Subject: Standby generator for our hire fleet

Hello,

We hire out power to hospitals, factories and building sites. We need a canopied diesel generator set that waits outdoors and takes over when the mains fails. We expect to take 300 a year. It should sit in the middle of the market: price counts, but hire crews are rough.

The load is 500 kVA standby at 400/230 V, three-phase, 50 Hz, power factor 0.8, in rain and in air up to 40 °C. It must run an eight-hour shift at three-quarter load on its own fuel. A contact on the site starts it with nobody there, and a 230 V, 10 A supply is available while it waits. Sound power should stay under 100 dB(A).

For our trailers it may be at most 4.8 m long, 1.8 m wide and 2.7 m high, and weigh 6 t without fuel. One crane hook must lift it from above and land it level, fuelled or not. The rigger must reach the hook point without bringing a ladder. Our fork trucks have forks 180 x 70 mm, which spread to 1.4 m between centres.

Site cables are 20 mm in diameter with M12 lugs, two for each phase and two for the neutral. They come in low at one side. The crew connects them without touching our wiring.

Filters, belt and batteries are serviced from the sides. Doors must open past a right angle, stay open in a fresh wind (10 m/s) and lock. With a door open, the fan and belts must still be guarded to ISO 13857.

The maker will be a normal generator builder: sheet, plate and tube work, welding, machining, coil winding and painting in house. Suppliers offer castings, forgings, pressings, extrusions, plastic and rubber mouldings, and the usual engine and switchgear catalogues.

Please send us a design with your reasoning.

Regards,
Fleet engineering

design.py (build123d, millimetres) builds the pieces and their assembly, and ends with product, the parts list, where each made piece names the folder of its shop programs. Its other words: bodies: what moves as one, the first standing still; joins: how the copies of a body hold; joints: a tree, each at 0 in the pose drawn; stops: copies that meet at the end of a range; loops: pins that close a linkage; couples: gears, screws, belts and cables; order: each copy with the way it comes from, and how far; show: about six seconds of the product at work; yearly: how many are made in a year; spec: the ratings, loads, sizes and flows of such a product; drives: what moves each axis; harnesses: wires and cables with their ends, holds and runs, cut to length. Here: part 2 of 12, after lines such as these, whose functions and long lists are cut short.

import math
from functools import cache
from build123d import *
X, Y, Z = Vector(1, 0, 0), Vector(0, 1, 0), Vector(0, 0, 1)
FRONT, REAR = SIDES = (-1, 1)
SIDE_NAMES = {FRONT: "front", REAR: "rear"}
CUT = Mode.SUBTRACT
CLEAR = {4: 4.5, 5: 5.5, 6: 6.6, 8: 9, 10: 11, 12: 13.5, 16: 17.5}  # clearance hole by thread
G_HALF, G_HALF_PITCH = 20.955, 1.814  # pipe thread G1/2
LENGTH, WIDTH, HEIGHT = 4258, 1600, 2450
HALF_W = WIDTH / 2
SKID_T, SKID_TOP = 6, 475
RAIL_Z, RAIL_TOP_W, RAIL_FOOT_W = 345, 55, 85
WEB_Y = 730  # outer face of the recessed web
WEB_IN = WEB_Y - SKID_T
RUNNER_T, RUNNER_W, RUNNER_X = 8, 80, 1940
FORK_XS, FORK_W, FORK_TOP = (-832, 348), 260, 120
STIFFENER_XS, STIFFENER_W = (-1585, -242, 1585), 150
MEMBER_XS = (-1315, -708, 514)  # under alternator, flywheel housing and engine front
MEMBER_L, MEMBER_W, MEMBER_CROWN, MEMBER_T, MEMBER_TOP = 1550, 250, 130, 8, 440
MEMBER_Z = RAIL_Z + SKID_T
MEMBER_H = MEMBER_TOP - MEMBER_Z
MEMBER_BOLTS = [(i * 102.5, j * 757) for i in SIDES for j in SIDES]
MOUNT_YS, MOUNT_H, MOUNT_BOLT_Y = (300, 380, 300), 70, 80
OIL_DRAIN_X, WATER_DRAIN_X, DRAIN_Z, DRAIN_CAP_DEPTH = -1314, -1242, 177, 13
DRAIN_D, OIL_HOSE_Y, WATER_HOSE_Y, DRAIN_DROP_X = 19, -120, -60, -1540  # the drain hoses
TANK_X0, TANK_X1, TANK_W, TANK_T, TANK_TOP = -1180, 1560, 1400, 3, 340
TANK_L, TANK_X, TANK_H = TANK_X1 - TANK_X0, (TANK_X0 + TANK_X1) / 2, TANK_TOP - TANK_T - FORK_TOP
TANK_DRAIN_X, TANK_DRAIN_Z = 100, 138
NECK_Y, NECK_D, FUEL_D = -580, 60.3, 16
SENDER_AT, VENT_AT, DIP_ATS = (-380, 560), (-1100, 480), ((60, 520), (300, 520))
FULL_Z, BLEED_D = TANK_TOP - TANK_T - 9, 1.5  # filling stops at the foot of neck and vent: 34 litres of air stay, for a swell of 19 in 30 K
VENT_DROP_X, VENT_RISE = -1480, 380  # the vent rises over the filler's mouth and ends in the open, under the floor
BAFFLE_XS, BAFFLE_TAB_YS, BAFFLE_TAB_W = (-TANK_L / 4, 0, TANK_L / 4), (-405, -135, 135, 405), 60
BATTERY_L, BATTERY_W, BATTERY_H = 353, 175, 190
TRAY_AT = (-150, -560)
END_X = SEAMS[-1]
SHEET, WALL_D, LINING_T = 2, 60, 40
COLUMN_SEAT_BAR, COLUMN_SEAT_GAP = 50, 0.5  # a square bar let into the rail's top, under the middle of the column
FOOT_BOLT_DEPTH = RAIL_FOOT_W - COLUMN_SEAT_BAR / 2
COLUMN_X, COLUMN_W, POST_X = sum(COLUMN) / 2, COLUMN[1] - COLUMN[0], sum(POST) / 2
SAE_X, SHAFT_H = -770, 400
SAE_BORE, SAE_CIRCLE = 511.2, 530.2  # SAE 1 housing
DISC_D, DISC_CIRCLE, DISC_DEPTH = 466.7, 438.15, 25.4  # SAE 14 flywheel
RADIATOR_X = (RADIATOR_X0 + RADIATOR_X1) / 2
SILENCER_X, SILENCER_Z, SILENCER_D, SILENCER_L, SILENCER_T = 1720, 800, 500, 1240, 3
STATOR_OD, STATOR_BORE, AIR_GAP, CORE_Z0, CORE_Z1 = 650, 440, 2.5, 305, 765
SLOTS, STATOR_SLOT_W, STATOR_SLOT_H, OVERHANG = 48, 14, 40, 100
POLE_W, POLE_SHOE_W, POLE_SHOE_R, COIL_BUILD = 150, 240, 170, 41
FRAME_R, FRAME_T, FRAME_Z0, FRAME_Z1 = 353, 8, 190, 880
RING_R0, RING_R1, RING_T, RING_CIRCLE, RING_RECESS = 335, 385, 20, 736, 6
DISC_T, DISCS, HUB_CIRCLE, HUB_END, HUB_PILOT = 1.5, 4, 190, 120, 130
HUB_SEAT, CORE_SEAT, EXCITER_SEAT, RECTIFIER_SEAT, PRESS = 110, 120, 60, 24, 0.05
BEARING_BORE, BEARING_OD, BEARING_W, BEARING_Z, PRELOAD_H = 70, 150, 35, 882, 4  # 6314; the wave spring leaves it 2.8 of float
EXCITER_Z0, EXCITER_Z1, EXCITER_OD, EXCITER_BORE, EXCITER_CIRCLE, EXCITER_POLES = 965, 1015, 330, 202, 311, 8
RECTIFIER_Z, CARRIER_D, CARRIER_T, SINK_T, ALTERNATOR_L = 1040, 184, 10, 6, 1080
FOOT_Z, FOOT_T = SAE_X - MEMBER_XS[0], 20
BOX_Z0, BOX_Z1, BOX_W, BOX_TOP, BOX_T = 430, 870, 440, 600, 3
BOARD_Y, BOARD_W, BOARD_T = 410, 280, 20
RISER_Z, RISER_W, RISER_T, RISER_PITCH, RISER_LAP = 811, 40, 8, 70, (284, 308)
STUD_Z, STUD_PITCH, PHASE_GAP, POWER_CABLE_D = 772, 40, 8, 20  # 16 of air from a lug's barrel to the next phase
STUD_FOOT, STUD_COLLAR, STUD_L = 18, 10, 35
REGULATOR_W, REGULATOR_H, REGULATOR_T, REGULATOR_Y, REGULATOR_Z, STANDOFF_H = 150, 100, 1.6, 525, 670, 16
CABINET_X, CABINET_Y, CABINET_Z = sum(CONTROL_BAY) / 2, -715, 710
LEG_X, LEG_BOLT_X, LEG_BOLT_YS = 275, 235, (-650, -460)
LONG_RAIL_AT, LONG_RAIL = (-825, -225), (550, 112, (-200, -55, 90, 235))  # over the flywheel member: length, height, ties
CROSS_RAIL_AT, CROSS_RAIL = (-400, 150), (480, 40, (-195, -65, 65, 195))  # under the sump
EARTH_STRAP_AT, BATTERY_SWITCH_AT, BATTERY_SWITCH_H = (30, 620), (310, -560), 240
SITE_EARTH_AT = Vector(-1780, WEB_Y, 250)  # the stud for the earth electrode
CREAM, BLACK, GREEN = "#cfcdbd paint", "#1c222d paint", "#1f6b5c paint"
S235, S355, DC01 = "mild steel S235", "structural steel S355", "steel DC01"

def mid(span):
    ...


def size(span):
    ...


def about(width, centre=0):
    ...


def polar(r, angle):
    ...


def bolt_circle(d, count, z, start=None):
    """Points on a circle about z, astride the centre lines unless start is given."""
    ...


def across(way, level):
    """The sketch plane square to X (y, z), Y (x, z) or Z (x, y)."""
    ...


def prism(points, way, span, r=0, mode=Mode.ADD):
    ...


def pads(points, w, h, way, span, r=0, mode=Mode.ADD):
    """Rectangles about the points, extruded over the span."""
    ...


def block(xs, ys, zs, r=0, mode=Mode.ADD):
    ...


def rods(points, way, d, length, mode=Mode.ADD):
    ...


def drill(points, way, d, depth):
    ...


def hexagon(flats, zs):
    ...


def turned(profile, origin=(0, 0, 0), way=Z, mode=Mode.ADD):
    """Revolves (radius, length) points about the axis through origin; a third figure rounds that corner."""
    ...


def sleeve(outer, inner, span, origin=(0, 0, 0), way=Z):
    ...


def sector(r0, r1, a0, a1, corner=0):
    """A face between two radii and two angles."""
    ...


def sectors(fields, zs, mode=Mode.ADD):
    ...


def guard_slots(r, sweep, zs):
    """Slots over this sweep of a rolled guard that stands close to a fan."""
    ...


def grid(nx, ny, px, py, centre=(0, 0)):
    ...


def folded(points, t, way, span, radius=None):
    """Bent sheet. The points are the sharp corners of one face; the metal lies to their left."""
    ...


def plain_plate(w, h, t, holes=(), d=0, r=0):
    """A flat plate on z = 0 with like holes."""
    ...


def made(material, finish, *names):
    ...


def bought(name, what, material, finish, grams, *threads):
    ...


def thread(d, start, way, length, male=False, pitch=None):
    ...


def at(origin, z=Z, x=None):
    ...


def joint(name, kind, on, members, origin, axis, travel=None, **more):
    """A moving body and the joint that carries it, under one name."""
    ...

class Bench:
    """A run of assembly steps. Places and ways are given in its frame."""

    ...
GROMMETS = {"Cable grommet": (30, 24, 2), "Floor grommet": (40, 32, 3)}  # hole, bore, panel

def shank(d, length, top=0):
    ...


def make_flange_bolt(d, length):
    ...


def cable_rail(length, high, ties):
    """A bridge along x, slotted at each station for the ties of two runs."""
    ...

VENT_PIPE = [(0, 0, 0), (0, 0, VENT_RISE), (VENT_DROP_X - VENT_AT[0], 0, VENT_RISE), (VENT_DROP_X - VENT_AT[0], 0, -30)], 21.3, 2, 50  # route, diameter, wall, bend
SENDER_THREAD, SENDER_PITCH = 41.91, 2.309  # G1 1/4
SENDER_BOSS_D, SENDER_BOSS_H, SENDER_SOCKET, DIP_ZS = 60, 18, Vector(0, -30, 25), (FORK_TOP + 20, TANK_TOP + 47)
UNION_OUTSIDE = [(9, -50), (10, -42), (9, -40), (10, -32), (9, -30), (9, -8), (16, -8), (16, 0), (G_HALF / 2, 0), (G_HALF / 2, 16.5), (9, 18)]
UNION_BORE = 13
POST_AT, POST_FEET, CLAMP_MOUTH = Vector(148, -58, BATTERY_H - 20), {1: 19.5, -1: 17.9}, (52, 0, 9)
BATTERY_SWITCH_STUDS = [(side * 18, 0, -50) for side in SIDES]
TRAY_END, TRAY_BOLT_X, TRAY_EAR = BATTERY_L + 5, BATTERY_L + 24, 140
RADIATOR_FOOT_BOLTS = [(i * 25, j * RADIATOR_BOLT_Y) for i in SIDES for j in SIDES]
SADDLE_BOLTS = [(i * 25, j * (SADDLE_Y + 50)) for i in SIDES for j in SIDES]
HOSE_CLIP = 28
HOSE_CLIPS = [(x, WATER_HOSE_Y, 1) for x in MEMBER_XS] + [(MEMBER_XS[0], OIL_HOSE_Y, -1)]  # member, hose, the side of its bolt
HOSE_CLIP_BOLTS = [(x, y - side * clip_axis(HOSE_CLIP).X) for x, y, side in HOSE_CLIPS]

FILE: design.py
def make_inlet_floor():
    with BuildPart() as floor:
        block((SKID_T - END_X - TANK_X0, 0), about(2 * WEB_IN), (-TANK_T, 0))
        drill([(CABINET_X - LEG_BOLT_X - TANK_X0, y, 0) for y in LEG_BOLT_YS], -Z, CLEAR[10], TANK_T)
        drill([(DRAIN_DROP_X - TANK_X0, y, 0) for y in (OIL_HOSE_Y, WATER_HOSE_Y)], -Z, GROMMETS["Floor grommet"][0], TANK_T)
        drill([(VENT_DROP_X - TANK_X0, VENT_AT[1], 0)], -Z, VENT_PIPE[1] + 0.3, TANK_T)
    return floor.part


def make_outlet_floor():
    return plain_plate(END_X - SKID_T - TANK_X1, 2 * WEB_IN, TANK_T, grid(1, 2, 0, 1200, (150, 0)), 30)  # rain drains


def top_hat():
    """A beam that lies in the two rails."""
    wall = MEMBER_CROWN / 2 - MEMBER_T
    folded([(-MEMBER_W / 2, 0), (-wall, 0), (-wall, MEMBER_H - MEMBER_T), (wall, MEMBER_H - MEMBER_T), (wall, 0), (MEMBER_W / 2, 0)], MEMBER_T, Y, about(MEMBER_L))


def crown_threads(points, d):
    drill([(x, y, MEMBER_H) for x, y in sorted(set(points))], -Z, d, MEMBER_T)


def make_cross_member():
    with BuildPart() as member:  # one pattern of holes serves all three stations
        top_hat()
        drill(MEMBER_BOLTS, Z, CLEAR[12], MEMBER_T)
        crown_threads([p for y in MOUNT_YS for p in mount_bolts(y)] + [(CABINET_X + LEG_BOLT_X - MEMBER_XS[0], y) for y in LEG_BOLT_YS], 10)
        crown_threads([(0, y) for _, y in HOSE_CLIP_BOLTS], 6)
        crown_threads([EARTH_STRAP_AT], 12)
    return member.part


def make_bearer():
    with BuildPart() as bearer:  # under radiator or silencer
        top_hat()
        crown_threads(RADIATOR_FOOT_BOLTS + [(x, y) for x, y in SADDLE_BOLTS if y < 0], 10)
        crown_threads([(x, y) for x, y in SADDLE_BOLTS if y > 0], 8)
    return bearer.part


def mount_bolts(y):
    return [(0, i * y + j * MOUNT_BOLT_Y) for i in SIDES for j in SIDES]


def make_isolator_base():
    return plain_plate(90, 200, 8, [(0, -MOUNT_BOLT_Y), (0, MOUNT_BOLT_Y)], CLEAR[10], 15)


def make_isolator_rubber():
    with BuildPart() as rubber:
        block(about(80), about(116), (8, MOUNT_H - 8), 18)
        drill([(0, 0, MOUNT_H)], -Z, 32, 28)
    return rubber.part


def make_isolator_top():
    with BuildPart() as top:
        block(about(88), about(124), (MOUNT_H - 8, MOUNT_H), 20)
        rods([(0, 0, MOUNT_H)], -Z, 32, 28)
        drill([(0, 0, MOUNT_H)], -Z, 16, 25)
    return top.part


def make_drain_union():
    with BuildPart() as union:  # hose tail inside the skid, G1/2 through the web
        turned([(UNION_BORE / 2, UNION_OUTSIDE[0][1]), *UNION_OUTSIDE, (UNION_BORE / 2, UNION_OUTSIDE[-1][1])])
    return union.part


def make_drain_cap():
    with BuildPart() as cap:
        turned([(0, 0), (18, 0), (18, 3), (0, 3)])
        hexagon(26, (0, 17))
        drill([(0, 0, 0)], Z, G_HALF, DRAIN_CAP_DEPTH)
    return cap.part


def make_drain_plug():
    with BuildPart() as plug:
        rods([(0, 0, 0)], Z, 26, 4)
        shank(G_HALF, 14)
        with BuildSketch(across(Z, 4)):
            RegularPolygon(5, 6, major_radius=False)
        extrude(amount=-7.5, mode=CUT)
    return plug.part


def make_drain_valve_body():
    with BuildPart() as body:
        hexagon(30, (-27.5, -13))
        hexagon(30, (13, 27.5))
        rods([(0, 0, -13)], Z, 34, 26)
        rods([(0, 0, 0)], -Y, 15, 29)
        drill([(0, 0, -27.5)], Z, 15, 55)
        for way in (Z, -Z):
            drill([way * 14.5], way, G_HALF, 13)
        Sphere(11.15, mode=CUT)
        drill([(0, 0, 0)], -Y, 8.1, 29)
    return body.part


def make_drain_valve_handle():
    with BuildPart() as handle:
        Sphere(11)
        rods([(0, 0, 0)], -Y, 8, 31)
        prism([(-10, -29.2), (10, -29.2), (25, -38), (25, -54), (-25, -54), (-25, -38)], Z, about(10), 3)
        drill([(-12, 0, 0)], X, 14, 24)
    return handle.part


def make_battery_tray():
    half = BATTERY_W / 2 + 4.5
    with BuildPart() as tray:
        folded([(-half, 30), (-half, 0), (half, 0), (half, 30)], 4, X, about(2 * TRAY_END - 20))
        for side in SIDES:  # raised ears for the clamping bolts
            folded([(side * x, z) for x, z in ((TRAY_END - 20, 0), (TRAY_END, 0), (TRAY_END, TRAY_EAR), (TRAY_END + 35, TRAY_EAR))][::side], 4, Y, about(60))
        drill([(side * TRAY_BOLT_X, 0, TRAY_EAR) for side in SIDES], Z, 8, 4)  # tapped M8
    return tray.part


def make_battery_bar():
    return plain_plate(2 * TRAY_BOLT_X + 30, 30, 8, [(side * TRAY_BOLT_X, 0) for side in SIDES], CLEAR[8])


def make_battery():
    with BuildPart() as battery:
        block(about(BATTERY_L), about(BATTERY_W), (0, BATTERY_H), 6)
        chamfer(battery.edges().group_by(Axis.Z)[0], 4)
        for side, foot in POST_FEET.items():  # posts + and -, taper 1 in 9
            block((side * 115, side * BATTERY_L), (-BATTERY_W, -25), (BATTERY_H - 20, BATTERY_H), mode=CUT)
            turned([(0, 0), (foot / 2, 0), (foot / 2 - 17 / 18, 17), (0, 17)], (side * POST_AT.X, POST_AT.Y, POST_AT.Z))
        drill([(x, y, BATTERY_H) for x, y in grid(6, 1, 54, 0, (0, 48))], -Z, 24, 1.5)
    return battery.part


def post_clamp(foot):
    with BuildPart() as clamp:  # slit, with its pinch bolt; the cable is screwed into the barrel
        rods([(0, 0, 2)], Z, 28, 14)
        block((-24, 0), about(16), (3, 15), 2)
        rods([(-18, -15, 9)], Y, 10, 30)
        block((0, CLAMP_MOUTH[0]), about(19), (1, 17), 2)
        rods([(x, 0, 17) for x in (30, 44)], Z, 10, 4)
        turned([(0, 0), (foot / 2, 0), (foot / 2 - 1, 18), (0, 18)], mode=CUT)
        block((-13, 0), about(2), (0, 18), mode=CUT)
        pads([CLAMP_MOUTH[1:]], 13, 8, X, (CLAMP_MOUTH[0] - 30, CLAMP_MOUTH[0]), 3.5, CUT)
    return clamp.part


def make_positive_post_clamp():
    return post_clamp(POST_FEET[1])


def make_negative_post_clamp():
    return post_clamp(POST_FEET[-1])


def make_battery_switch_stand():
    with BuildPart() as stand:
        folded([(55, 0), (55, BATTERY_SWITCH_H), (-40, BATTERY_SWITCH_H)], 5, Y, about(90))
        drill([(0, 0, BATTERY_SWITCH_H)], -Z, 22.4, 5)
    return stand.part


def make_battery_switch():
    with BuildPart() as switch:
        turned([(0, -50), (32, -50, 4), (32, -5), (11, -5), (11, 16), (6.05, 16), (6.05, -10), (0, -10)])
        rods(BATTERY_SWITCH_STUDS, -Z, 10, 20)
    return switch.part


def make_battery_switch_handle():
    with BuildPart() as handle:
        rods([(0, 0, -9.9)], Z, 12, 32)
        rods([(0, 0, 16.1)], Z, 24, 10)
        block((-12, 55), about(9), (20, 42), 4)
    return handle.part


def make_battery_switch_nut():
    with BuildPart() as nut:
        hexagon(30, (0, 6))
        drill([(0, 0, 0)], Z, 22, 6)
    return nut.part


def make_long_cable_rail():
    return cable_rail(*LONG_RAIL)


def make_cross_cable_rail():
    return cable_rail(*CROSS_RAIL)


def skid_side(side, x, z=0, y=WEB_Y):
    """On a side of the skid, turned so that -y points outward."""
    return Pos(x, side * y, z) * Rot(0, 0, 90 + 90 * side)


skid = Bench("skid")
tank_shell = skid.fit("Tank shell", Pos(TANK_X, 0, FORK_TOP))
tank_baffles = skid.fit("Tank baffle", [at((TANK_X + x, 0, FORK_TOP), X, Y) for x in BAFFLE_XS], Z, 250, weld=tank_shell)
tank_ends = skid.fit("Tank end", [at((x, 0, FORK_TOP), X, Y) for x in (TANK_X0 + 8, TANK_X1 - 8)], Z, 250, weld=tank_shell)
tank_lid = skid.fit("Tank lid", Pos(TANK_X, 0, TANK_TOP), Z, 50, weld=tank_shell + tank_ends + tank_baffles)
skid.fit("Drain socket", at((TANK_DRAIN_X, -TANK_W / 2, TANK_DRAIN_Z), -Y), -Y, 50, weld=tank_shell)
tank_neck = skid.fit("Tank neck", Pos(POST_X, NECK_Y, FULL_Z), Z, 50, weld=tank_lid)
skid.fit("Sender boss", Pos(*SENDER_AT, TANK_TOP), Z, 50, weld=tank_lid)
skid.fit("Dip tube", [Pos(x, y, DIP_ZS[0]) for x, y in DIP_ATS], Z, 250, weld=tank_lid)
vent_socket = skid.fit("Vent socket", Pos(*VENT_AT, FULL_Z), Z, 50, weld=tank_lid)
skid.fit("Battery tray", Pos(*TRAY_AT, TANK_TOP), Z, 50, weld=tank_lid)
tunnels = skid.fit("Fork tunnel", [Pos(x, 0, 0) for x in FORK_XS], -Z, 150, weld=tank_shell)
webs = skid.fit("Front web", at((0, -WEB_IN, 0), -Y, X), -Y, 120, weld=tunnels) + skid.fit("Rear web", at((0, WEB_Y, 0), -Y, X), Y, 120, weld=tunnels)
skid.fit("Drain union", [at((x, -WEB_IN, DRAIN_Z), -Y, X) for x in (OIL_DRAIN_X, WATER_DRAIN_X)], Y, 30, weld=webs[:1])
inlet_floor = skid.fit("Inlet floor", Pos(TANK_X0, 0, TANK_TOP), Z, 50, weld=webs)
skid.fit("Outlet floor", Pos(mid((TANK_X1, END_X - SKID_T)), 0, TANK_TOP - TANK_T), Z, 50, weld=webs)
ladder = Bench("top frame")


def fit_rail(side, web):
    bench = Bench(SIDE_NAMES[side] + " rail")
    rail = bench.fit(bench.name.capitalize(), Pos(0, side * HALF_W, RAIL_Z), weld=[web])
    seat = bench.fit("Column seat", skid_side(side, COLUMN_X, SKID_TOP - COLUMN_SEAT_BAR, HALF_W - FOOT_BOLT_DEPTH), Y * -side, 100, weld=rail)
    bench.fit("Rail gusset", [at((x, side * (HALF_W - SKID_T), MEMBER_Z), X * -side, Y * -side) for x in about(COLUMN_W + 8, COLUMN_X)], Y * -side, 100, weld=rail + seat)
    ladder.mount(bench, Y * side, 100)
    return rail


rails = fit_rail(FRONT, webs[0])
ladder.fit("Cross member", [Pos(x, 0, MEMBER_Z) for x in MEMBER_XS], Y, 100)
ladder.fit("Bearer", [Pos(x, 0, MEMBER_Z) for x in (RADIATOR_X, SILENCER_X)], Y, 100, weld=["Front rail-1", "Rear rail-1"])
rails += fit_rail(REAR, webs[1])
for side in SIDES:
    ladder.bolts(12, 30, [(x + u, v, MEMBER_Z + MEMBER_T) for x in MEMBER_XS for u, v in MEMBER_BOLTS if v * side > 0], Z, MEMBER_T + SKID_T, [Y * -side * 40])
skid.mount(ladder, Z, 500)
for end in SIDES:
    skid.fit("End member", at((end * END_X, 0, 0), Z, X * end), X * end, 100, weld=webs + rails)
for side, web, rail in zip(SIDES, webs, rails):
    runner_y = side * (HALF_W - RUNNER_W / 2)
    runner = skid.fit("Runner", Pos(0, runner_y, 0), -Z, 50, weld=[web] + tunnels)
    for end in SIDES:
        skid.fit("Skid shoe", at((end * LENGTH / 2, runner_y, 0), Z, X * end), X * end, 220, weld=[web] + runner)
    skid.fit("Skid stiffener", [skid_side(side, x) for x in STIFFENER_XS], Y * side, 100, weld=[web, rail] + runner)
skid.fit("Vent pipe", Pos(*VENT_AT, TANK_TOP + 10), Z, 150, weld=vent_socket + inlet_floor)
skid.fit("Long cable rail", Pos(*LONG_RAIL_AT, TANK_TOP), Z, 150, weld=tank_lid)
skid.fit("Cross cable rail", at((*CROSS_RAIL_AT, TANK_TOP), Z, Y), Z, 50, weld=tank_lid)
skid.fit("Battery switch stand", Pos(*BATTERY_SWITCH_AT, TANK_TOP), Z, 50, weld=tank_lid)
bought("Weld stud M12x30", "weld stud M12 x 30, ISO 13918 PD, stainless A2", "stainless steel 304", "stainless steel", 24, thread(12, (0, 0, 1), Z, 29, True))
skid.fit("Weld stud M12x30", at(SITE_EARTH_AT, Y), Y, 50, weld=webs[1:])

line = Bench("set")
line.mount(skid)
line.nuts(12, [SITE_EARTH_AT + Y], Y, 50)
ISOLATOR = "anti-vibration mount 90 x 200 x 70, M16, 700 kg, bonded rubber"
bought("Isolator base", ISOLATOR, "steel", "zinc steel", 1100)
bought("Isolator rubber", ISOLATOR, "rubber NR", "black rubber", 550)
bought("Isolator top", ISOLATOR, "steel", "zinc steel", 750, thread(16, (0, 0, MOUNT_H), -Z, 25))
MOUNTS = [(x, side * y) for x, y in zip(MEMBER_XS, MOUNT_YS) for side in SIDES]
for x, y in MOUNTS:
    line.unit(("Isolator base", "Isolator rubber", "Isolator top"), Pos(x, y, MEMBER_TOP), Z, 100)
line.bolts(10, 20, [(x, y + j * MOUNT_BOLT_Y, MEMBER_TOP + 8) for x, y in MOUNTS for j in SIDES], Z)
for (x, y), (_, _, side) in zip(HOSE_CLIP_BOLTS, HOSE_CLIPS):
    line.clip(HOSE_CLIP, (x, y, MEMBER_TOP), Z, Y * side)
line.grommets("Floor grommet", [(DRAIN_DROP_X, y, TANK_TOP) for y in (OIL_HOSE_Y, WATER_HOSE_Y)], Z, ["Inlet floor-1"])

bought("Level sender", "fuel level sender 220 mm, G1 1/4, 10 to 180 ohm, Deutsch socket", "stainless steel 304", "stainless steel", 380, thread(SENDER_THREAD, (0, 0, 0), -Z, 16, True, SENDER_PITCH))
bought("Drain plug", "screw plug DIN908 G1/2, steel, hexagon socket 10", S235, "blackened steel", 46, thread(G_HALF, (0, 0, 0), -Z, 14, True, G_HALF_PITCH))
bought("Drain cap", "blanking cap G1/2, brass, with seal", "brass", "brass", 55, thread(G_HALF, (0, 0, 0), Z, DRAIN_CAP_DEPTH, False, G_HALF_PITCH))
VALVE = "ball valve G1/2, female, wing handle, DN 15, 30 bar"
bought("Drain valve body", VALVE, "brass", "nickel", 190, *[thread(G_HALF, way * 27.5, -way, 13, False, G_HALF_PITCH) for way in (Z, -Z)])
bought("Drain valve handle", VALVE, "aluminium", "red paint", 40)
line.fit("Level sender", Pos(*SENDER_AT, TANK_TOP + SENDER_BOSS_H), Z, 250)
line.fit("Drain plug", at((TANK_DRAIN_X, -TANK_W / 2 - 36, TANK_DRAIN_Z), -Y), -Y, 30)
line.fit("Drain cap", at((WATER_DRAIN_X, -WEB_Y, DRAIN_Z), -Y, X), -Y, 30)
VALVE_AT = (OIL_DRAIN_X, -WEB_Y - 27.5, DRAIN_Z)
valve = line.unit(("Drain valve body", "Drain valve handle"), at(VALVE_AT, -Y, X), -Y, 80)
joint("oil drain valve", "hinge", "frame", valve[1:], VALVE_AT, Z, (0, 90), holds_by=valve)


# ================================================================ Alternator: z along the shaft from the SAE face, y up
made(S235, GREEN, "Frame shell", "Drive ring", "Rear ring", "Landing bar", "Frame cradle", "Frame foot", "Frame lug", "Terminal box end", "Terminal box front",
     "Terminal box back", "Terminal box lid", "Board ledge")
made(DC01, GREEN, "Air screen", "End cover band", "End cover hood", "End cover disc", "End cover blank", "Air baffle", "Air baffle collar")
made("cast iron", GREEN, "Adapter", "End shield")
made("ductile iron", "cast iron", "Coupling hub")
made("aluminium A356", "aluminium", "Rotor fan")
made("alloy steel 42CrMo4", "steel", "Rotor shaft", "Coil support bar")
made("spring steel", "blackened steel", "Drive disc")
made(S355, "zinc steel", "Disc clamp ring")
made("electrical steel M400-50A", "steel", "Stator core")  # the strip comes insulated from the mill, and the winding's varnish covers it
made("electrical steel M400-50A", "blackened steel", "Rotor core", "Exciter field core", "Exciter armature core")
made("copper winding", "copper", "Stator winding", "Field coil", "Exciter field coil", "Exciter armature winding")
made("G10 laminate", "#b9b46a plastic", "Rectifier carrier", "Terminal board", "Coil saddle", "Wedge liner")
made("aluminium 6061-T6", "aluminium", "Coil wedge")
made("steel C45", "steel", "Wedge nut bar")
made("insulation winding", "#d8d2b0 plastic", "Armature band")
made("aluminium 1350", "aluminium", "Damper bar", "Damper plate")
made("aluminium 5052-H32", "aluminium", "Gland plate")
made("FR4", "green plastic", "Voltage regulator")
PHASES = "UVWN"
made("copper ETP", "tin", "Diode plate", "Diode link", *[f"Terminal bar {phase}" for phase in PHASES])
CORE_ZS, EXCITER_ZS = (CORE_Z0, CORE_Z1), (EXCITER_Z0, EXCITER_Z1)
HUB_Z, DISC_FIT = DISCS * DISC_T - DISC_DEPTH, DISC_D - 0.1
ADAPTER_R, ADAPTER_L, ADAPTER_FLANGE = 350, FRAME_Z0 - RING_T, 16
SHIELD_Z = FRAME_Z1 + RING_T
COVER_Z, COVER_R = SHIELD_Z + RING_T, FRAME_R - FRAME_T
KEYS = {"Hub key": (HUB_SEAT, 28, 16, 100, 55), "Core key": (CORE_SEAT, 32, 18, 200, CORE_Z0 + 120), "Exciter key": (EXCITER_SEAT, 18, 11, 40, mid(EXCITER_ZS))}  # seat, width, height, length, place
SCREEN_SWEEP, SCREEN_SCREWS = 110, [(a, z) for a in (-52, 52) for z in (40, 118)]
COVER_SCREW_ANGLES, COVER_EDGE_Z, COVER_SCREW_Z = (45, 135, 225, 315), COVER_Z + 8, COVER_Z + 16
COVER_SWEEP, COVER_SLOT_ZS = 179.6, (COVER_Z + 36, ALTERNATOR_L - 16)  # two halves, which come off sideways in the finished set
LID_SCREWS = [(i * (BOX_W / 2 - 18), z) for i in SIDES for z in (BOX_Z0 + 40, BOX_Z1 - 40)]
ROTOR_FAN_CIRCLE, ROTOR_FAN_T, ROTOR_FAN_PAD_R, ROTOR_FAN_BLADES = 166, 12, 102, 11
ARMATURE_SLOTS, ARMATURE_SLOT_W, ARMATURE_SLOT_RS = 24, 10, (76, 96)
EXCITER_POLE_W, EXCITER_SHOE_W, EXCITER_COIL_RS, EXCITER_COIL_BUILD, EXCITER_COIL_CORNER = 36, 52, (108, 138), 20, 3
ARMATURE_TURN_R, ARMATURE_BAND_R, ARMATURE_BAND_T, ARMATURE_BAND_W = 72, 97, 2, 10
FIELD_COIL_CORNER, COIL_STEP = 15, 12
RATED_AMPS, FIELD_AMPS, ARMATURE_AMPS, EXCITER_AMPS, EXCITER_OHMS, AUXILIARY_VOLTS = 794, 60, 49, 2.5, 18, 100
ROTOR_R = STATOR_BORE / 2 - AIR_GAP
STATOR_SLOT_RS, SLOT_MOUTH = (STATOR_BORE / 2 + 4, STATOR_BORE / 2 + STATOR_SLOT_H), 4  # half-closed slots: the wires are fed in one by one
DAMPER_D, DAMPER_PLATE_T, DAMPER_OVER = 10, 5, 8
DAMPER_BARS = [polar(202, pole + a) for pole in range(0, 360, 90) for a in (-21, -7, 7, 21)]
COIL_SIDE, COIL_WEDGE_L = POLE_W / 2 + COIL_BUILD, 300
WEDGE_ANGLES, WEDGE_BOLT_ZS, POLE_ROOT_R = (45, 135, 225, 315), (-88, 88), 114  # two M12 of class 10.9, tightened to 45 kN each, take 59 kN at 120% speed
WEDGE_STEM, WEDGE_SEAT_R, WEDGE_SEAT_W, WEDGE_TOP_R, WEDGE_BOLT_L = 10, 197, 32, 205, 120
WEDGE_LINER_W, WEDGE_LINER_L, WEDGE_LINER_T = 43, COIL_WEDGE_L + 20, 1.5
WEDGE_APEX_R = (COIL_SIDE + WEDGE_LINER_T) * math.sqrt(2)  # where its two flanks would meet
WEDGE_HALF_W = 36
COIL_WEDGE = [(POLE_ROOT_R, WEDGE_STEM / 2), (WEDGE_APEX_R + WEDGE_STEM / 2, WEDGE_STEM / 2), (WEDGE_APEX_R + WEDGE_HALF_W, WEDGE_HALF_W), (WEDGE_TOP_R, WEDGE_HALF_W - 3),
              (WEDGE_TOP_R, WEDGE_SEAT_W / 2), (WEDGE_SEAT_R, WEDGE_SEAT_W / 2)]  # radius, across
COIL_WEDGE = [(r, -t) for r, t in COIL_WEDGE] + COIL_WEDGE[::-1]
NUT_BAR, NUT_BAR_RS = 25, (77, 102)
LOCK_WASHER_D, LOCK_WASHER_T = 25.4, 3.4  # wedge-locking pair for M12, wide
SADDLE_BLOCK_W, SADDLE_BLOCK_H, SADDLE_BLOCK_L, SADDLE_BLOCK_WALL = 120, 36, 45, 5
MAGNET_W, MAGNET_T, MAGNET_R, MAGNET_ANGLES = 8, 3, EXCITER_BORE / 2 + 0.1, (0, 45, 180, 225)  # about 20 V on the auxiliary winding with the regulator dead
AIR_BAFFLE_Z, AIR_BAFFLE_EYE_R, AIR_BAFFLE_SCREW_Z, AIR_BAFFLE_ANGLES = 160, 225, FRAME_Z0 - 7, (90, 210, 330)  # 5 from the fan's blades; the rotor passes its eye
AIR_BAFFLE_R, AIR_BAFFLE_COLLAR_W, AIR_BAFFLE_TAP_DEPTH = RING_R0 - 0.15, 32, 16
SUPPORT_BAR_D, SUPPORT_BAR_L = 25, size(CORE_ZS) + 2 * (FIELD_COIL_CORNER + COIL_BUILD)
SUPPORT_BAR_R = POLE_SHOE_R + SADDLE_BLOCK_WALL + SUPPORT_BAR_D / 2
SUPPORT_BARS, SADDLE_BLOCK_HOLE = [polar(SUPPORT_BAR_R, pole) for pole in range(0, 360, 90)], SUPPORT_BAR_D + 0.25
BEARING_END, BEARING_SEAT = BEARING_Z + BEARING_W, BEARING_BORE + 0.02  # m5
CIRCLIP_T, CIRCLIP_GROOVE_D, CIRCLIP_GROOVE_W = 2.5, 67, 2.65  # DIN 471, 70
SHAFT_START, SHAFT_CHAMFER = -15, 0.8
SHAFT_STEPS = ((HUB_SEAT + PRESS, HUB_END), (HUB_PILOT, CORE_Z0), (CORE_SEAT + PRESS, CORE_Z1), (110, 800), (84, BEARING_Z), (BEARING_SEAT, BEARING_END + 9),
               (68, EXCITER_Z0), (EXCITER_SEAT + PRESS, EXCITER_Z1), (58, RECTIFIER_Z), (RECTIFIER_SEAT - 0.1, RECTIFIER_Z + 8))  # diameter, up to
LEAD_GROOVE_W, LEAD_GROOVE_R, LEAD_GROOVE_ZS = 16, 21, (810, RECTIFIER_Z + 20)  # the field leads pass under bearing and exciter
CARRIER_BOLTS, CARRIER_BOLT_DEPTH = bolt_circle(40, 3, 0, 90), 20
DIODE_X, DIODE_YS, DIODE_H, LINK_W, LINK_T = 66, (-34, 0, 34), 11, 12, 1.5
DIODES = [(side * DIODE_X, y) for side in SIDES for y in DIODE_YS]
SINK_SCREW_X, SINK_SCREW_Y = 19, 71
SINK_SCREWS = grid(2, 2, 2 * SINK_SCREW_X, 2 * SINK_SCREW_Y)
ARMATURE_LEADS, LEAD_HOLE_D, LEAD_WINDOW, LEAD_WINDOW_R = list(zip((-30, 44, -30), DIODE_YS)), 12, (about(26), (-48, -20)), 5
HUB_NOSE, HUB_R, HUB_FLANGE_Z, HUB_BARREL_RS, HUB_FILLET, DISC_BOLT_DEPTH, FAN_BOLT_DEPTH = HUB_Z - 14, 125, 20, (104, 100), 12, 30, 24
ROTOR_FAN_R, ROTOR_FAN_HUB_R, ROTOR_FAN_BORE_R, ROTOR_FAN_ZS = 300, 108, HUB_PILOT / 2 + 0.05, (72, 84)
ROTOR_BLADE_T, ROTOR_BLADE_Z = 8, 155  # thinner than the back plate, through which their roots are fed
ADAPTER_BORE_R, ADAPTER_NOSE, ADAPTER_PAD_R, ADAPTER_MOUTH_R, SPIGOT_L = 245, -6, 282, 339, 5
WINDOW_ANGLES, WINDOW_CHORD, WINDOW_ZS = (-25, 25, 155, 205), 256, (32, 126)
SHIELD_NOSE, SHIELD_HUB_R, SHIELD_LIP_R, SHIELD_WEB_T, SHIELD_RIM_RS, SHIELD_RIM_H = 872, 100, 66, 14, (318, 332), 25
FIELD_SEAT_RS, FIELD_SEAT_Z, SHIELD_HUB_END = (146, 178), EXCITER_Z0 + 10, BEARING_END + PRELOAD_H + 12
LANDING_W, LANDING_T, LANDING_ZS = 40, 25, (CORE_Z0 - 20, CORE_Z1 + 10)
LANDING_BACK = math.sqrt(COVER_R**2 - (LANDING_W / 2) ** 2)

BOX_Z, LEDGE_W, BOARD_L = mid((BOX_Z0, BOX_Z1)), 40, BOX_Z1 - BOX_Z0 - 10
LEDGE_ZS, LEDGE_BOLT_XS = (BOX_Z0 + LEDGE_W / 2, BOX_Z1 - LEDGE_W / 2), (-35, 35)
RISER_XS = {phase: (1.5 - k) * RISER_PITCH for k, phase in enumerate(PHASES)}
STUD_ZS = {phase: [STUD_Z - (2 * k + j) * STUD_PITCH - k * PHASE_GAP for j in (0, 1)] for k, phase in enumerate(PHASES)}  # staggered, so that no cable crosses a bar
STUDS = [(RISER_XS[phase], z) for phase in PHASES for z in STUD_ZS[phase]]
BOARD_BOLTS, RISER_SLOT = [(x, z) for x in LEDGE_BOLT_XS for z in LEDGE_ZS], (RISER_W + 8, 2 * RISER_T + 6)
RISER_SLOT_Z, RISER_SLOT_R, BOARD_CORNER = RISER_Z - RISER_T - 1, 6, 10
TERMINAL_Y, SENSED, SENSE_Z = BOARD_Y + BOARD_T + STUD_COLLAR + RISER_T, "VW", 760
STUD_ROW = (STUDS[-1][1], STUD_Z)
CABLE_Y, GLAND_Z, GLAND_L = TERMINAL_Y + POWER_CABLE_D / 2, mid(STUD_ROW), size(STUD_ROW) + STUD_PITCH + 4
GLAND_SCREWS = grid(2, 2, 240, 76)
REGULATOR_SCREWS, REGULATOR_HOLE = grid(2, 2, REGULATOR_W - 14, REGULATOR_H - 14) + [(-8, 7 - REGULATOR_H / 2)], 4.3
REGULATOR_TERMINALS = {"J1": (-54, -43), "J3": (-30, -43), "J2": (40, -43)}  # auxiliary winding, exciter field, sensing
FOOT_EARTH = (55, -50)


def radial_bars(count, rs, w, zs, mode=Mode.ADD, start=0):
    with BuildSketch(across(Z, zs[0])) as bars:
        with PolarLocations(mid(rs), count, start):
            Rectangle(size(rs), w)
    extrude(bars.sketch, size(zs), mode=mode)


def keyway_top(key):
    seat, _, h, _, _ = KEYS[key]
    return seat / 2 + 0.4 * h + 0.3


def keyed_bore(key, zs, stock=0):
    seat, w = KEYS[key][:2]
    drill([(0, 0, zs[0])], Z, seat - 2 * stock, size(zs))
    block(about(w), (0, keyway_top(key)), zs, mode=CUT)


def make_parallel_key(key):
    _, w, h, length, _ = KEYS[key]
    with BuildPart() as part:
        with BuildSketch():
            SlotOverall(length, w)
        extrude(amount=h)
    return part.part


def shaft_outline():
    """Every step has a chamfer that leads its part on."""
    points, start, c = [], SHAFT_START, SHAFT_CHAMFER
    sizes = [0] + [d for d, _ in SHAFT_STEPS] + [0]
    for before, (d, end), beyond in zip(sizes, SHAFT_STEPS, sizes[2:]):
        points += [(d / 2 - c, start), (d / 2, start + c)] if before < d else [(d / 2, start)]
        points += [(d / 2, end - c), (d / 2 - c, end)] if beyond < d else [(d / 2, end)]
        start = end
    return points


def make_rotor_shaft():
    with BuildPart() as shaft:
        turned([(0, SHAFT_START), *shaft_outline(), (0, SHAFT_STEPS[-1][1])])
        turned([(CIRCLIP_GROOVE_D / 2, 0), (BEARING_BORE, 0), (BEARING_BORE, CIRCLIP_GROOVE_W), (CIRCLIP_GROOVE_D / 2, CIRCLIP_GROOVE_W)], (0, 0, BEARING_END), mode=CUT)
        for seat, w, h, length, z in KEYS.values():
            with BuildSketch(Plane((0, seat / 2 - 0.6 * h, z), x_dir=Z, z_dir=Y)):
                SlotOverall(length, w)
            extrude(amount=h, mode=CUT)
        with BuildSketch(Plane((0, -LEAD_GROOVE_R, mid(LEAD_GROOVE_ZS)), x_dir=Z, z_dir=-Y)):
            SlotOverall(size(LEAD_GROOVE_ZS), LEAD_GROOVE_W)
        extrude(amount=BEARING_BORE, mode=CUT)
        drill([(x, y, RECTIFIER_Z) for x, y, _ in CARRIER_BOLTS], -Z, 6, CARRIER_BOLT_DEPTH)  # tapped M6
    return shaft.part


def pole_star(pole_w, r, zs):
    """Four poles with their shoes, pierced for the damper and support bars."""
    radial_bars(4, (0, POLE_SHOE_R), pole_w, zs)
    radial_bars(4, (POLE_SHOE_R, r + 1), POLE_SHOE_W, zs)
    rods([(0, 0, zs[0])], Z, 2 * r, size(zs), Mode.INTERSECT)
    drill([(x, y, zs[0]) for x, y in DAMPER_BARS], Z, DAMPER_D + 0.2, size(zs))
    drill([(x, y, zs[0]) for x, y in SUPPORT_BARS], Z, SUPPORT_BAR_D + 0.3, size(zs))


def rotor_stack(stock=0):
    with BuildPart() as stack:
        pole_star(POLE_W, ROTOR_R, CORE_ZS)
        radial_bars(4, (0, POLE_ROOT_R), 20, CORE_ZS, start=WEDGE_ANGLES[0])  # a flat between the poles
        radial_bars(4, (NUT_BAR_RS[0] - 0.4, NUT_BAR_RS[1]), NUT_BAR + 0.4, CORE_ZS, CUT, WEDGE_ANGLES[0])
        keyed_bore("Core key", CORE_ZS, stock)
    return stack.part


def wedge_bolts(r, angle):
    return [(*polar(r, angle), mid(CORE_ZS) + z) for z in WEDGE_BOLT_ZS]


def make_rotor_core():
    with BuildPart() as core:
        add(rotor_stack())
        for a in WEDGE_ANGLES:
            drill(wedge_bolts(POLE_ROOT_R, a), Vector(polar(-1, a)), CLEAR[12], POLE_ROOT_R - NUT_BAR_RS[1])
    return core.part


def make_coil_support_bar():
    with BuildPart() as bar:  # through the pole shoe; its ends carry the saddles of the coil's end turns at speed
        rods([(0, 0, 0)], Z, SUPPORT_BAR_D, SUPPORT_BAR_L)
    return bar.part


def make_damper_plate():
    with BuildPart() as plate:
        pole_star(POLE_W - 4, ROTOR_R - 1.5, (0, DAMPER_PLATE_T))
        drill([(0, 0, 0)], Z, CORE_SEAT + 20, DAMPER_PLATE_T)
    return plate.part


def make_damper_bar():
    with BuildPart() as bar:
        rods([(0, 0, 0)], Z, DAMPER_D, size(CORE_ZS) + 2 * DAMPER_OVER)
    return bar.part


def make_coil_wedge():
    with BuildPart() as wedge:  # keeps two coils from bulging at speed; its stem stands on the core, so that the bolts clamp metal only
        prism(COIL_WEDGE, Z, about(COIL_WEDGE_L))
        drill([(0, 0, z) for z in WEDGE_BOLT_ZS], X, CLEAR[12], ROTOR_R)
    return wedge.part


def make_wedge_liner():
    return plain_plate(WEDGE_LINER_W, WEDGE_LINER_L, WEDGE_LINER_T)


def make_wedge_nut_bar():
    with BuildPart() as bar:  # lies in a punched hole of the core, shut in by the damper plates
        block(NUT_BAR_RS, about(NUT_BAR), about(size(CORE_ZS) - 1))
        drill([(0, 0, z) for z in WEDGE_BOLT_ZS], X, 12, POLE_ROOT_R)  # tapped M12
    return bar.part


def make_wedge_bolt():
    with BuildPart() as bolt:
        add(make_flange_bolt(12, WEDGE_BOLT_L))
        rods([(0, 0, 0)], -Z, LOCK_WASHER_D, LOCK_WASHER_T)
    return bolt.part


def make_coil_saddle():
    with BuildPart() as saddle:  # insulates the end turn from its support bar, and spreads 21 kN at 120% speed to 4.3 MPa
        block((POLE_SHOE_R, POLE_SHOE_R + SADDLE_BLOCK_H), about(SADDLE_BLOCK_W), (0, SADDLE_BLOCK_L))
        drill([(SUPPORT_BAR_R, 0, 0)], Z, SADDLE_BLOCK_HOLE, SADDLE_BLOCK_L)
    return saddle.part


def pole_coil(w, length, build, rs, corner):
    """A coil about z round a pole of this width and length."""
    block(about(length + 2 * corner + 2 * build), about(w + 2 * build), rs, corner + build)
    block(about(length + 2 * corner), about(w), rs, corner, CUT)


def make_field_coil():
    with BuildPart() as coil:
        pole_coil(POLE_W, size(CORE_ZS), COIL_BUILD, (POLE_W / 2 + 10, POLE_SHOE_R), FIELD_COIL_CORNER)
        prism([(y, abs(y) + COIL_STEP) for y in (0, 300, -300)], X, about(800), mode=Mode.INTERSECT)  # stepped back from the wedges' bolts
    return coil.part


def hub_face():
    """The turned pilot and flange."""
    pilot = HUB_PILOT / 2 - 0.05
    return [(pilot - 1, HUB_NOSE), (pilot, HUB_NOSE + 1), (pilot, HUB_Z), (HUB_R - 1, HUB_Z), (HUB_R, HUB_Z + 1), (HUB_R, HUB_FLANGE_Z)]


def make_coupling_hub():
    with BuildPart() as hub:
        turned([(0, HUB_NOSE), *hub_face(), (HUB_BARREL_RS[0], HUB_FLANGE_Z, HUB_FILLET), (HUB_BARREL_RS[1], HUB_END), (HUB_SEAT / 2 + 2, HUB_END), (HUB_SEAT / 2 - 2, HUB_END - 4), (0, HUB_END - 4)])
        keyed_bore("Hub key", (HUB_NOSE, HUB_END))
        drill(bolt_circle(HUB_CIRCLE, 8, HUB_Z), Z, 16, DISC_BOLT_DEPTH)  # tapped M16
        drill(bolt_circle(ROTOR_FAN_CIRCLE, 6, HUB_END, 0), -Z, 10, FAN_BOLT_DEPTH)  # tapped M10
    return hub.part


def rotor_fan_body():
    back, bore, (under, over) = HUB_END + ROTOR_FAN_T, ROTOR_FAN_BORE_R, ROTOR_FAN_ZS
    with BuildPart() as fan:
        turned([(bore, HUB_END), (ROTOR_FAN_PAD_R, HUB_END), (ROTOR_FAN_PAD_R + 3, HUB_END + 3, 3), (168, under, 20), (ROTOR_FAN_R, under), (ROTOR_FAN_R, over), (174, over, 14), (ROTOR_FAN_HUB_R, back), (bore, back)])
        with BuildSketch(across(Z, over)):
            with PolarLocations(240, ROTOR_FAN_BLADES):
                SlotOverall(108, ROTOR_BLADE_T)
        extrude(amount=ROTOR_BLADE_Z - over, taper=1.2)
        fillet([e for e in fan.edges().filter_by_position(Axis.Z, over, over) if not e.is_closed], 3)
    return fan.part


def make_rotor_fan():
    with BuildPart() as fan:
        add(rotor_fan_body())
        drill(bolt_circle(ROTOR_FAN_CIRCLE, 6, HUB_END, 0), Z, CLEAR[10], ROTOR_FAN_T)
    return fan.part


def make_drive_disc(stock=0):
    with BuildPart() as disc:  # SAE 14 disc
        sleeve(DISC_FIT + 2 * stock, HUB_PILOT - 2 * stock, (0, DISC_T))
        drill(bolt_circle(DISC_CIRCLE, 8, 0), Z, CLEAR[12], DISC_T)
        drill(bolt_circle(HUB_CIRCLE, 8, 0), Z, CLEAR[16], DISC_T)
    return disc.part


def make_disc_clamp_ring():
    with BuildPart() as ring:
        sleeve(245, HUB_PILOT + 0.5, (0, 10))
        drill(bolt_circle(HUB_CIRCLE, 8, 0), Z, CLEAR[16], 10)
    return ring.part


def make_stator_core():
    with BuildPart() as core:
        sleeve(STATOR_OD + PRESS, STATOR_BORE, CORE_ZS)
        radial_bars(SLOTS, STATOR_SLOT_RS, STATOR_SLOT_W, CORE_ZS, CUT)
        radial_bars(SLOTS, about(12, STATOR_BORE / 2), SLOT_MOUTH, CORE_ZS, CUT)
    return core.part


def make_stator_winding():
    r = STATOR_SLOT_RS[0] + 1
    with BuildPart() as winding:  # with its aramid slot liners and slot wedges, and the regulator's supply winding
        radial_bars(SLOTS, STATOR_SLOT_RS, STATOR_SLOT_W, (CORE_Z0 - 20, CORE_Z1 + 20))
        for z, way in zip(CORE_ZS, (-Z, Z)):  # end turns
            turned([(r, 20), (r + 40, 20), (r + 64, OVERHANG - 14), (r + 52, OVERHANG), (r + 20, OVERHANG), (r + 8, OVERHANG - 14)], (0, 0, z), way)
        for x in RISER_XS.values():  # the ends of the phases and the star point, pressed flat
            block(about(RISER_W, x), (r + 30, RISER_LAP[1]), (RISER_Z, RISER_Z + 12))
    return winding.part


def make_frame_shell():
    with BuildPart() as shell:
        sleeve(2 * FRAME_R, 2 * COVER_R, (FRAME_Z0, FRAME_Z1))
        sectors([(300, 400, 65, 115)], (CORE_Z1 + 10, BOX_Z1 - 15), CUT)  # the leads rise into the terminal box
    return shell.part


def frame_ring(bolts, recess=0):
    with BuildPart() as ring:
        sleeve(2 * RING_R1, 2 * RING_R0, (0, RING_T))
        drill(bolt_circle(RING_CIRCLE, bolts, 0), Z, 12, RING_T)  # tapped M12
        if recess:
            drill([(0, 0, 0)], Z, 2 * ADAPTER_R, recess)
    return ring.part


def make_drive_ring():
    with BuildPart() as ring:
        add(frame_ring(12, RING_RECESS))
        for a in AIR_BAFFLE_ANGLES:
            drill([(0, 0, AIR_BAFFLE_SCREW_Z - ADAPTER_L)], Vector(polar(1, a)), 6, RING_R0 + AIR_BAFFLE_TAP_DEPTH)  # tapped M6
    return ring.part


def make_air_baffle():
    with BuildPart() as baffle:  # shrouds the fan, so that it draws through the rotor and from behind the stator core alike
        sleeve(2 * AIR_BAFFLE_R, 2 * AIR_BAFFLE_EYE_R, (0, SHEET))
    return baffle.part


def make_air_baffle_collar():
    with BuildPart() as collar:
        sleeve(2 * AIR_BAFFLE_R, 2 * (AIR_BAFFLE_R - SHEET), (0, AIR_BAFFLE_COLLAR_W))
        for a in AIR_BAFFLE_ANGLES:
            drill([(0, 0, AIR_BAFFLE_SCREW_Z - AIR_BAFFLE_Z - SHEET)], Vector(polar(1, a)), CLEAR[6], RING_R1)
    return collar.part


def make_rear_ring():
    return frame_ring(8)


def make_landing_bar():
    with BuildPart() as bar:  # bored in the frame up to a shoulder
        block((LANDING_BACK - LANDING_T, LANDING_BACK), about(LANDING_W), LANDING_ZS)
        drill([(0, 0, CORE_Z1)], -Z, STATOR_OD, CORE_Z1)
    return bar.part


def make_frame_cradle():
    with BuildPart() as cradle:
        prism([(-370, FOOT_T - SHAFT_H), (370, FOOT_T - SHAFT_H), (345, -150), (-345, -150)], Z, about(15))
        drill([(0, 0, -10)], Z, 2 * FRAME_R, 20)
    return cradle.part


def make_frame_foot():
    with BuildPart() as foot:
        add(plain_plate(160, 240, FOOT_T, [(0, 0)], CLEAR[16]))
        drill([FOOT_EARTH], Z, 12, FOOT_T)  # tapped M12 for the earth strap
    return foot.part


def make_frame_lug():
    with BuildPart() as lug:
        prism([(-55, 0), (55, 0), (30, 80), (-30, 80)], Z, about(20))
        fillet(lug.edges().filter_by(Axis.Z).group_by(Axis.Y)[-1], 25)
        drill([(0, 42, -10)], Z, 36, 20)
    return lug.part


def adapter_windows(angles, rs, mode=Mode.ADD):
    """Air outlets, and the way to the coupling bolts."""
    with BuildSketch(*[Plane((*polar(rs[0], a), mid(WINDOW_ZS)), x_dir=Z, z_dir=polar(1, a)) for a in angles]) as outline:
        RectangleRounded(size(WINDOW_ZS), WINDOW_CHORD, 15)
    for face in outline.sketch.faces():
        extrude(face, size(rs), mode=mode)


def adapter_outside():
    spigot, register, flange, end = SAE_BORE / 2 - 0.05, ADAPTER_R - 0.05, ADAPTER_L - RING_T, ADAPTER_L + SPIGOT_L
    return [(spigot - 1, ADAPTER_NOSE), (spigot, ADAPTER_NOSE + 1), (spigot, 0), (ADAPTER_R - 3, 0), (ADAPTER_R, 3), (ADAPTER_R, flange - 3), (ADAPTER_R + 3, flange),
            (RING_R1, flange), (RING_R1, ADAPTER_L), (register, ADAPTER_L), (register, end - 1), (register - 1, end)]


def adapter_inside():
    """As cast, from the mouth down to the seat of the bolts."""
    return [(ADAPTER_MOUTH_R, ADAPTER_L + SPIGOT_L), (ADAPTER_MOUTH_R - 4, ADAPTER_FLANGE - 2, 10), (ADAPTER_PAD_R + 2, ADAPTER_FLANGE - 2, 4)]


def make_adapter():
    with BuildPart() as adapter:  # SAE 1 adaptor
        turned([(ADAPTER_BORE_R, ADAPTER_NOSE), *adapter_outside(), *adapter_inside(), (ADAPTER_PAD_R, ADAPTER_FLANGE), (ADAPTER_BORE_R, ADAPTER_FLANGE)])
        adapter_windows(WINDOW_ANGLES, (ADAPTER_PAD_R, RING_R1), CUT)
        drill(bolt_circle(SAE_CIRCLE, 12, 0), Z, CLEAR[10], ADAPTER_FLANGE)
        drill(bolt_circle(RING_CIRCLE, 12, ADAPTER_L), -Z, CLEAR[12], RING_T)
        for a, z in SCREEN_SCREWS:
            drill([(*polar(ADAPTER_R + 1, a), z)], Vector(polar(-1, a)), 6, 2 * ADAPTER_R + 2)  # tapped M6
    return adapter.part


def make_air_screen():
    with BuildPart() as screen:
        sectors([(ADAPTER_R, ADAPTER_R + 1.5, *about(SCREEN_SWEEP))], (20, 137))
        guard_slots(ADAPTER_R, 92, (34, 124))
        for a, z in SCREEN_SCREWS:
            drill([(0, 0, z)], Vector(polar(1, a)), CLEAR[6], 360)
    return screen.part


def shield_fits():
    """The turned outlines of the rim, the exciter's seat and the bearing's seat."""
    seat, floor, field = BEARING_OD / 2 + 0.01, BEARING_END + PRELOAD_H, EXCITER_OD / 2 + 0.03  # both H7
    spigot, cover, nose, rim = RING_R0 - 0.05, COVER_R - 0.2, SHIELD_Z - SPIGOT_L, COVER_Z + SHIELD_RIM_H
    return ([(spigot - 1, nose), (spigot, nose + 1), (spigot, SHIELD_Z), (RING_R1, SHIELD_Z), (RING_R1, COVER_Z), (cover, COVER_Z), (cover, rim - 1), (cover - 1, rim)],
            [(field + 1, FIELD_SEAT_Z), (field, FIELD_SEAT_Z - 1), (field, EXCITER_Z0)],
            [(SHIELD_LIP_R, SHIELD_HUB_END), (SHIELD_LIP_R, floor), (seat, floor), (seat, SHIELD_NOSE + 1), (seat + 1, SHIELD_NOSE)])


def end_shield_body():
    rim_fit, field_fit, bearing_fit = shield_fits()
    (ring_in, ring_out), (spigot_in, rim_in), web = FIELD_SEAT_RS, SHIELD_RIM_RS, SHIELD_Z + SHIELD_WEB_T
    with BuildPart() as rib:
        for r, high in ((ring_out - 4, 48), (rim_in, 16)):
            half = [(7, web - 1), (7 - high / 20, web + high)]
            with BuildSketch(across(X, r)) as section:
                Polygon(*half, *[(-y, z) for y, z in half[::-1]], align=None)
                fillet(section.vertices().sort_by(Axis.Y)[2:], 3)
        loft()
    with BuildPart() as air_inlet:
        loft([Pos(0, 0, SHIELD_Z) * sector(199, 304, -21.8, 21.8, 14), Pos(0, 0, web) * sector(198, 305, -22, 22, 15)], ruled=True)
    with BuildPart() as shield:
        turned([(SHIELD_HUB_R, SHIELD_NOSE), (SHIELD_HUB_R + 4, SHIELD_Z, 8), (spigot_in - 5, SHIELD_Z, 5), (spigot_in, SHIELD_Z - SPIGOT_L), *rim_fit, (rim_in, COVER_Z + SHIELD_RIM_H),
                (rim_in - 3, web, 6), (ring_out + 4, web, 8), (ring_out, FIELD_SEAT_Z), *field_fit, (ring_in, EXCITER_Z0), (ring_in - 3, web, 8), (SHIELD_HUB_R + 2, web, 6),
                (SHIELD_HUB_R, SHIELD_HUB_END, 5), *bearing_fit])
        dish = shield.part
        with PolarLocations(0, 6, 30):
            ribs = add(rib.part)
        fillet(new_edges(dish, ribs, combined=shield.part), 4)
        with PolarLocations(0, 6):
            add(air_inlet.part, mode=CUT)
    return shield.part


def make_end_shield():
    with BuildPart() as shield:
        add(end_shield_body())
        drill(bolt_circle(RING_CIRCLE, 8, SHIELD_Z), Z, CLEAR[12], RING_T)
        drill(bolt_circle(EXCITER_CIRCLE, 4, EXCITER_Z0), -Z, 6, CARRIER_BOLT_DEPTH)  # tapped M6
        for a in COVER_SCREW_ANGLES:
            drill([(*polar(COVER_R + 1, a), COVER_SCREW_Z)], Vector(polar(-1, a)), 6, 20)  # tapped M6
    return shield.part


def make_bearing_circlip():
    r = CIRCLIP_GROOVE_D / 2
    with BuildPart() as ring:
        rods([(0, 1.3, 0)], Z, 2 * r + 10.6, CIRCLIP_T)
        block(about(19.7), (-r - 7.5, 0), (0, CIRCLIP_T), 2)
        drill([(0, 0, 0)], Z, 2 * r, CIRCLIP_T)
        block(about(7.7), (-2 * r, 0), (0, CIRCLIP_T), mode=CUT)
        drill(grid(2, 1, 13.7, 0, (0, -r - 4.4)), Z, 3, CIRCLIP_T)
    return ring.part


def make_wave_spring():
    t, waves = 1.2, 4
    rise = (PRELOAD_H - t) / 2
    rims = [Edge.make_spline([(*polar(r, a), rise + polar(rise, waves * a)[0]) for a in range(0, 360, 9)], periodic=True) for r in (SHIELD_LIP_R, BEARING_OD / 2 - 0.5)]
    with BuildPart() as spring:
        extrude(Face.make_surface_from_curves(*rims), t, dir=Z)
    return spring.part


def make_bearing_outer_ring():
    r, w = BEARING_OD / 2, BEARING_W
    with BuildPart() as ring:
        turned([(47.05, 1), (63, 1), (63, 0), (r - 2.1, 0), (r, 2.1), (r, w - 2.1), (r - 2.1, w), (63, w), (63, w - 1), (47.05, w - 1), (47.05, w - 5.25), (63, w - 5.25), (63, 5.25), (47.05, 5.25)])
    return ring.part


def make_bearing_inner_ring():
    r, w = BEARING_BORE / 2, BEARING_W
    with BuildPart() as ring:
        turned([(r, 2.1), (r + 2.1, 0), (47, 0), (47, 6), (62.95, 6), (62.95, w - 6), (47, w - 6), (47, w), (r + 2.1, w), (r, w - 2.1)])
    return ring.part


def make_exciter_field_core(stock=0):
    with BuildPart() as core:
        sleeve(EXCITER_OD + 2 * stock, EXCITER_OD - 40, EXCITER_ZS)
        radial_bars(EXCITER_POLES, (90, 150), EXCITER_POLE_W, EXCITER_ZS)
        radial_bars(EXCITER_POLES, (90, EXCITER_COIL_RS[0]), EXCITER_SHOE_W, EXCITER_ZS)  # pole shoes
        drill([(0, 0, EXCITER_Z0)], Z, EXCITER_BORE, size(EXCITER_ZS))
        for a in MAGNET_ANGLES:
            radial_bars(1, (MAGNET_R - 2, MAGNET_R + MAGNET_T), MAGNET_W + 0.4, EXCITER_ZS, CUT, a)
        drill(bolt_circle(EXCITER_CIRCLE, 4, EXCITER_Z0), Z, CLEAR[6], size(EXCITER_ZS))
    return core.part


def make_pole_magnet():
    return plain_plate(size(EXCITER_ZS), MAGNET_W, MAGNET_T)


def make_exciter_field_coil():
    with BuildPart() as coil:
        pole_coil(EXCITER_POLE_W, size(EXCITER_ZS), EXCITER_COIL_BUILD, EXCITER_COIL_RS, EXCITER_COIL_CORNER)
    return coil.part


def make_exciter_armature_core(stock=0):
    with BuildPart() as core:
        rods([(0, 0, EXCITER_Z0)], Z, EXCITER_BORE - 2, size(EXCITER_ZS))
        radial_bars(ARMATURE_SLOTS, ARMATURE_SLOT_RS, ARMATURE_SLOT_W, EXCITER_ZS, CUT)
        radial_bars(ARMATURE_SLOTS, about(12, EXCITER_BORE / 2), SLOT_MOUTH, EXCITER_ZS, CUT)  # the teeth's tips hold the winding in
        keyed_bore("Exciter key", EXCITER_ZS, stock)
    return core.part
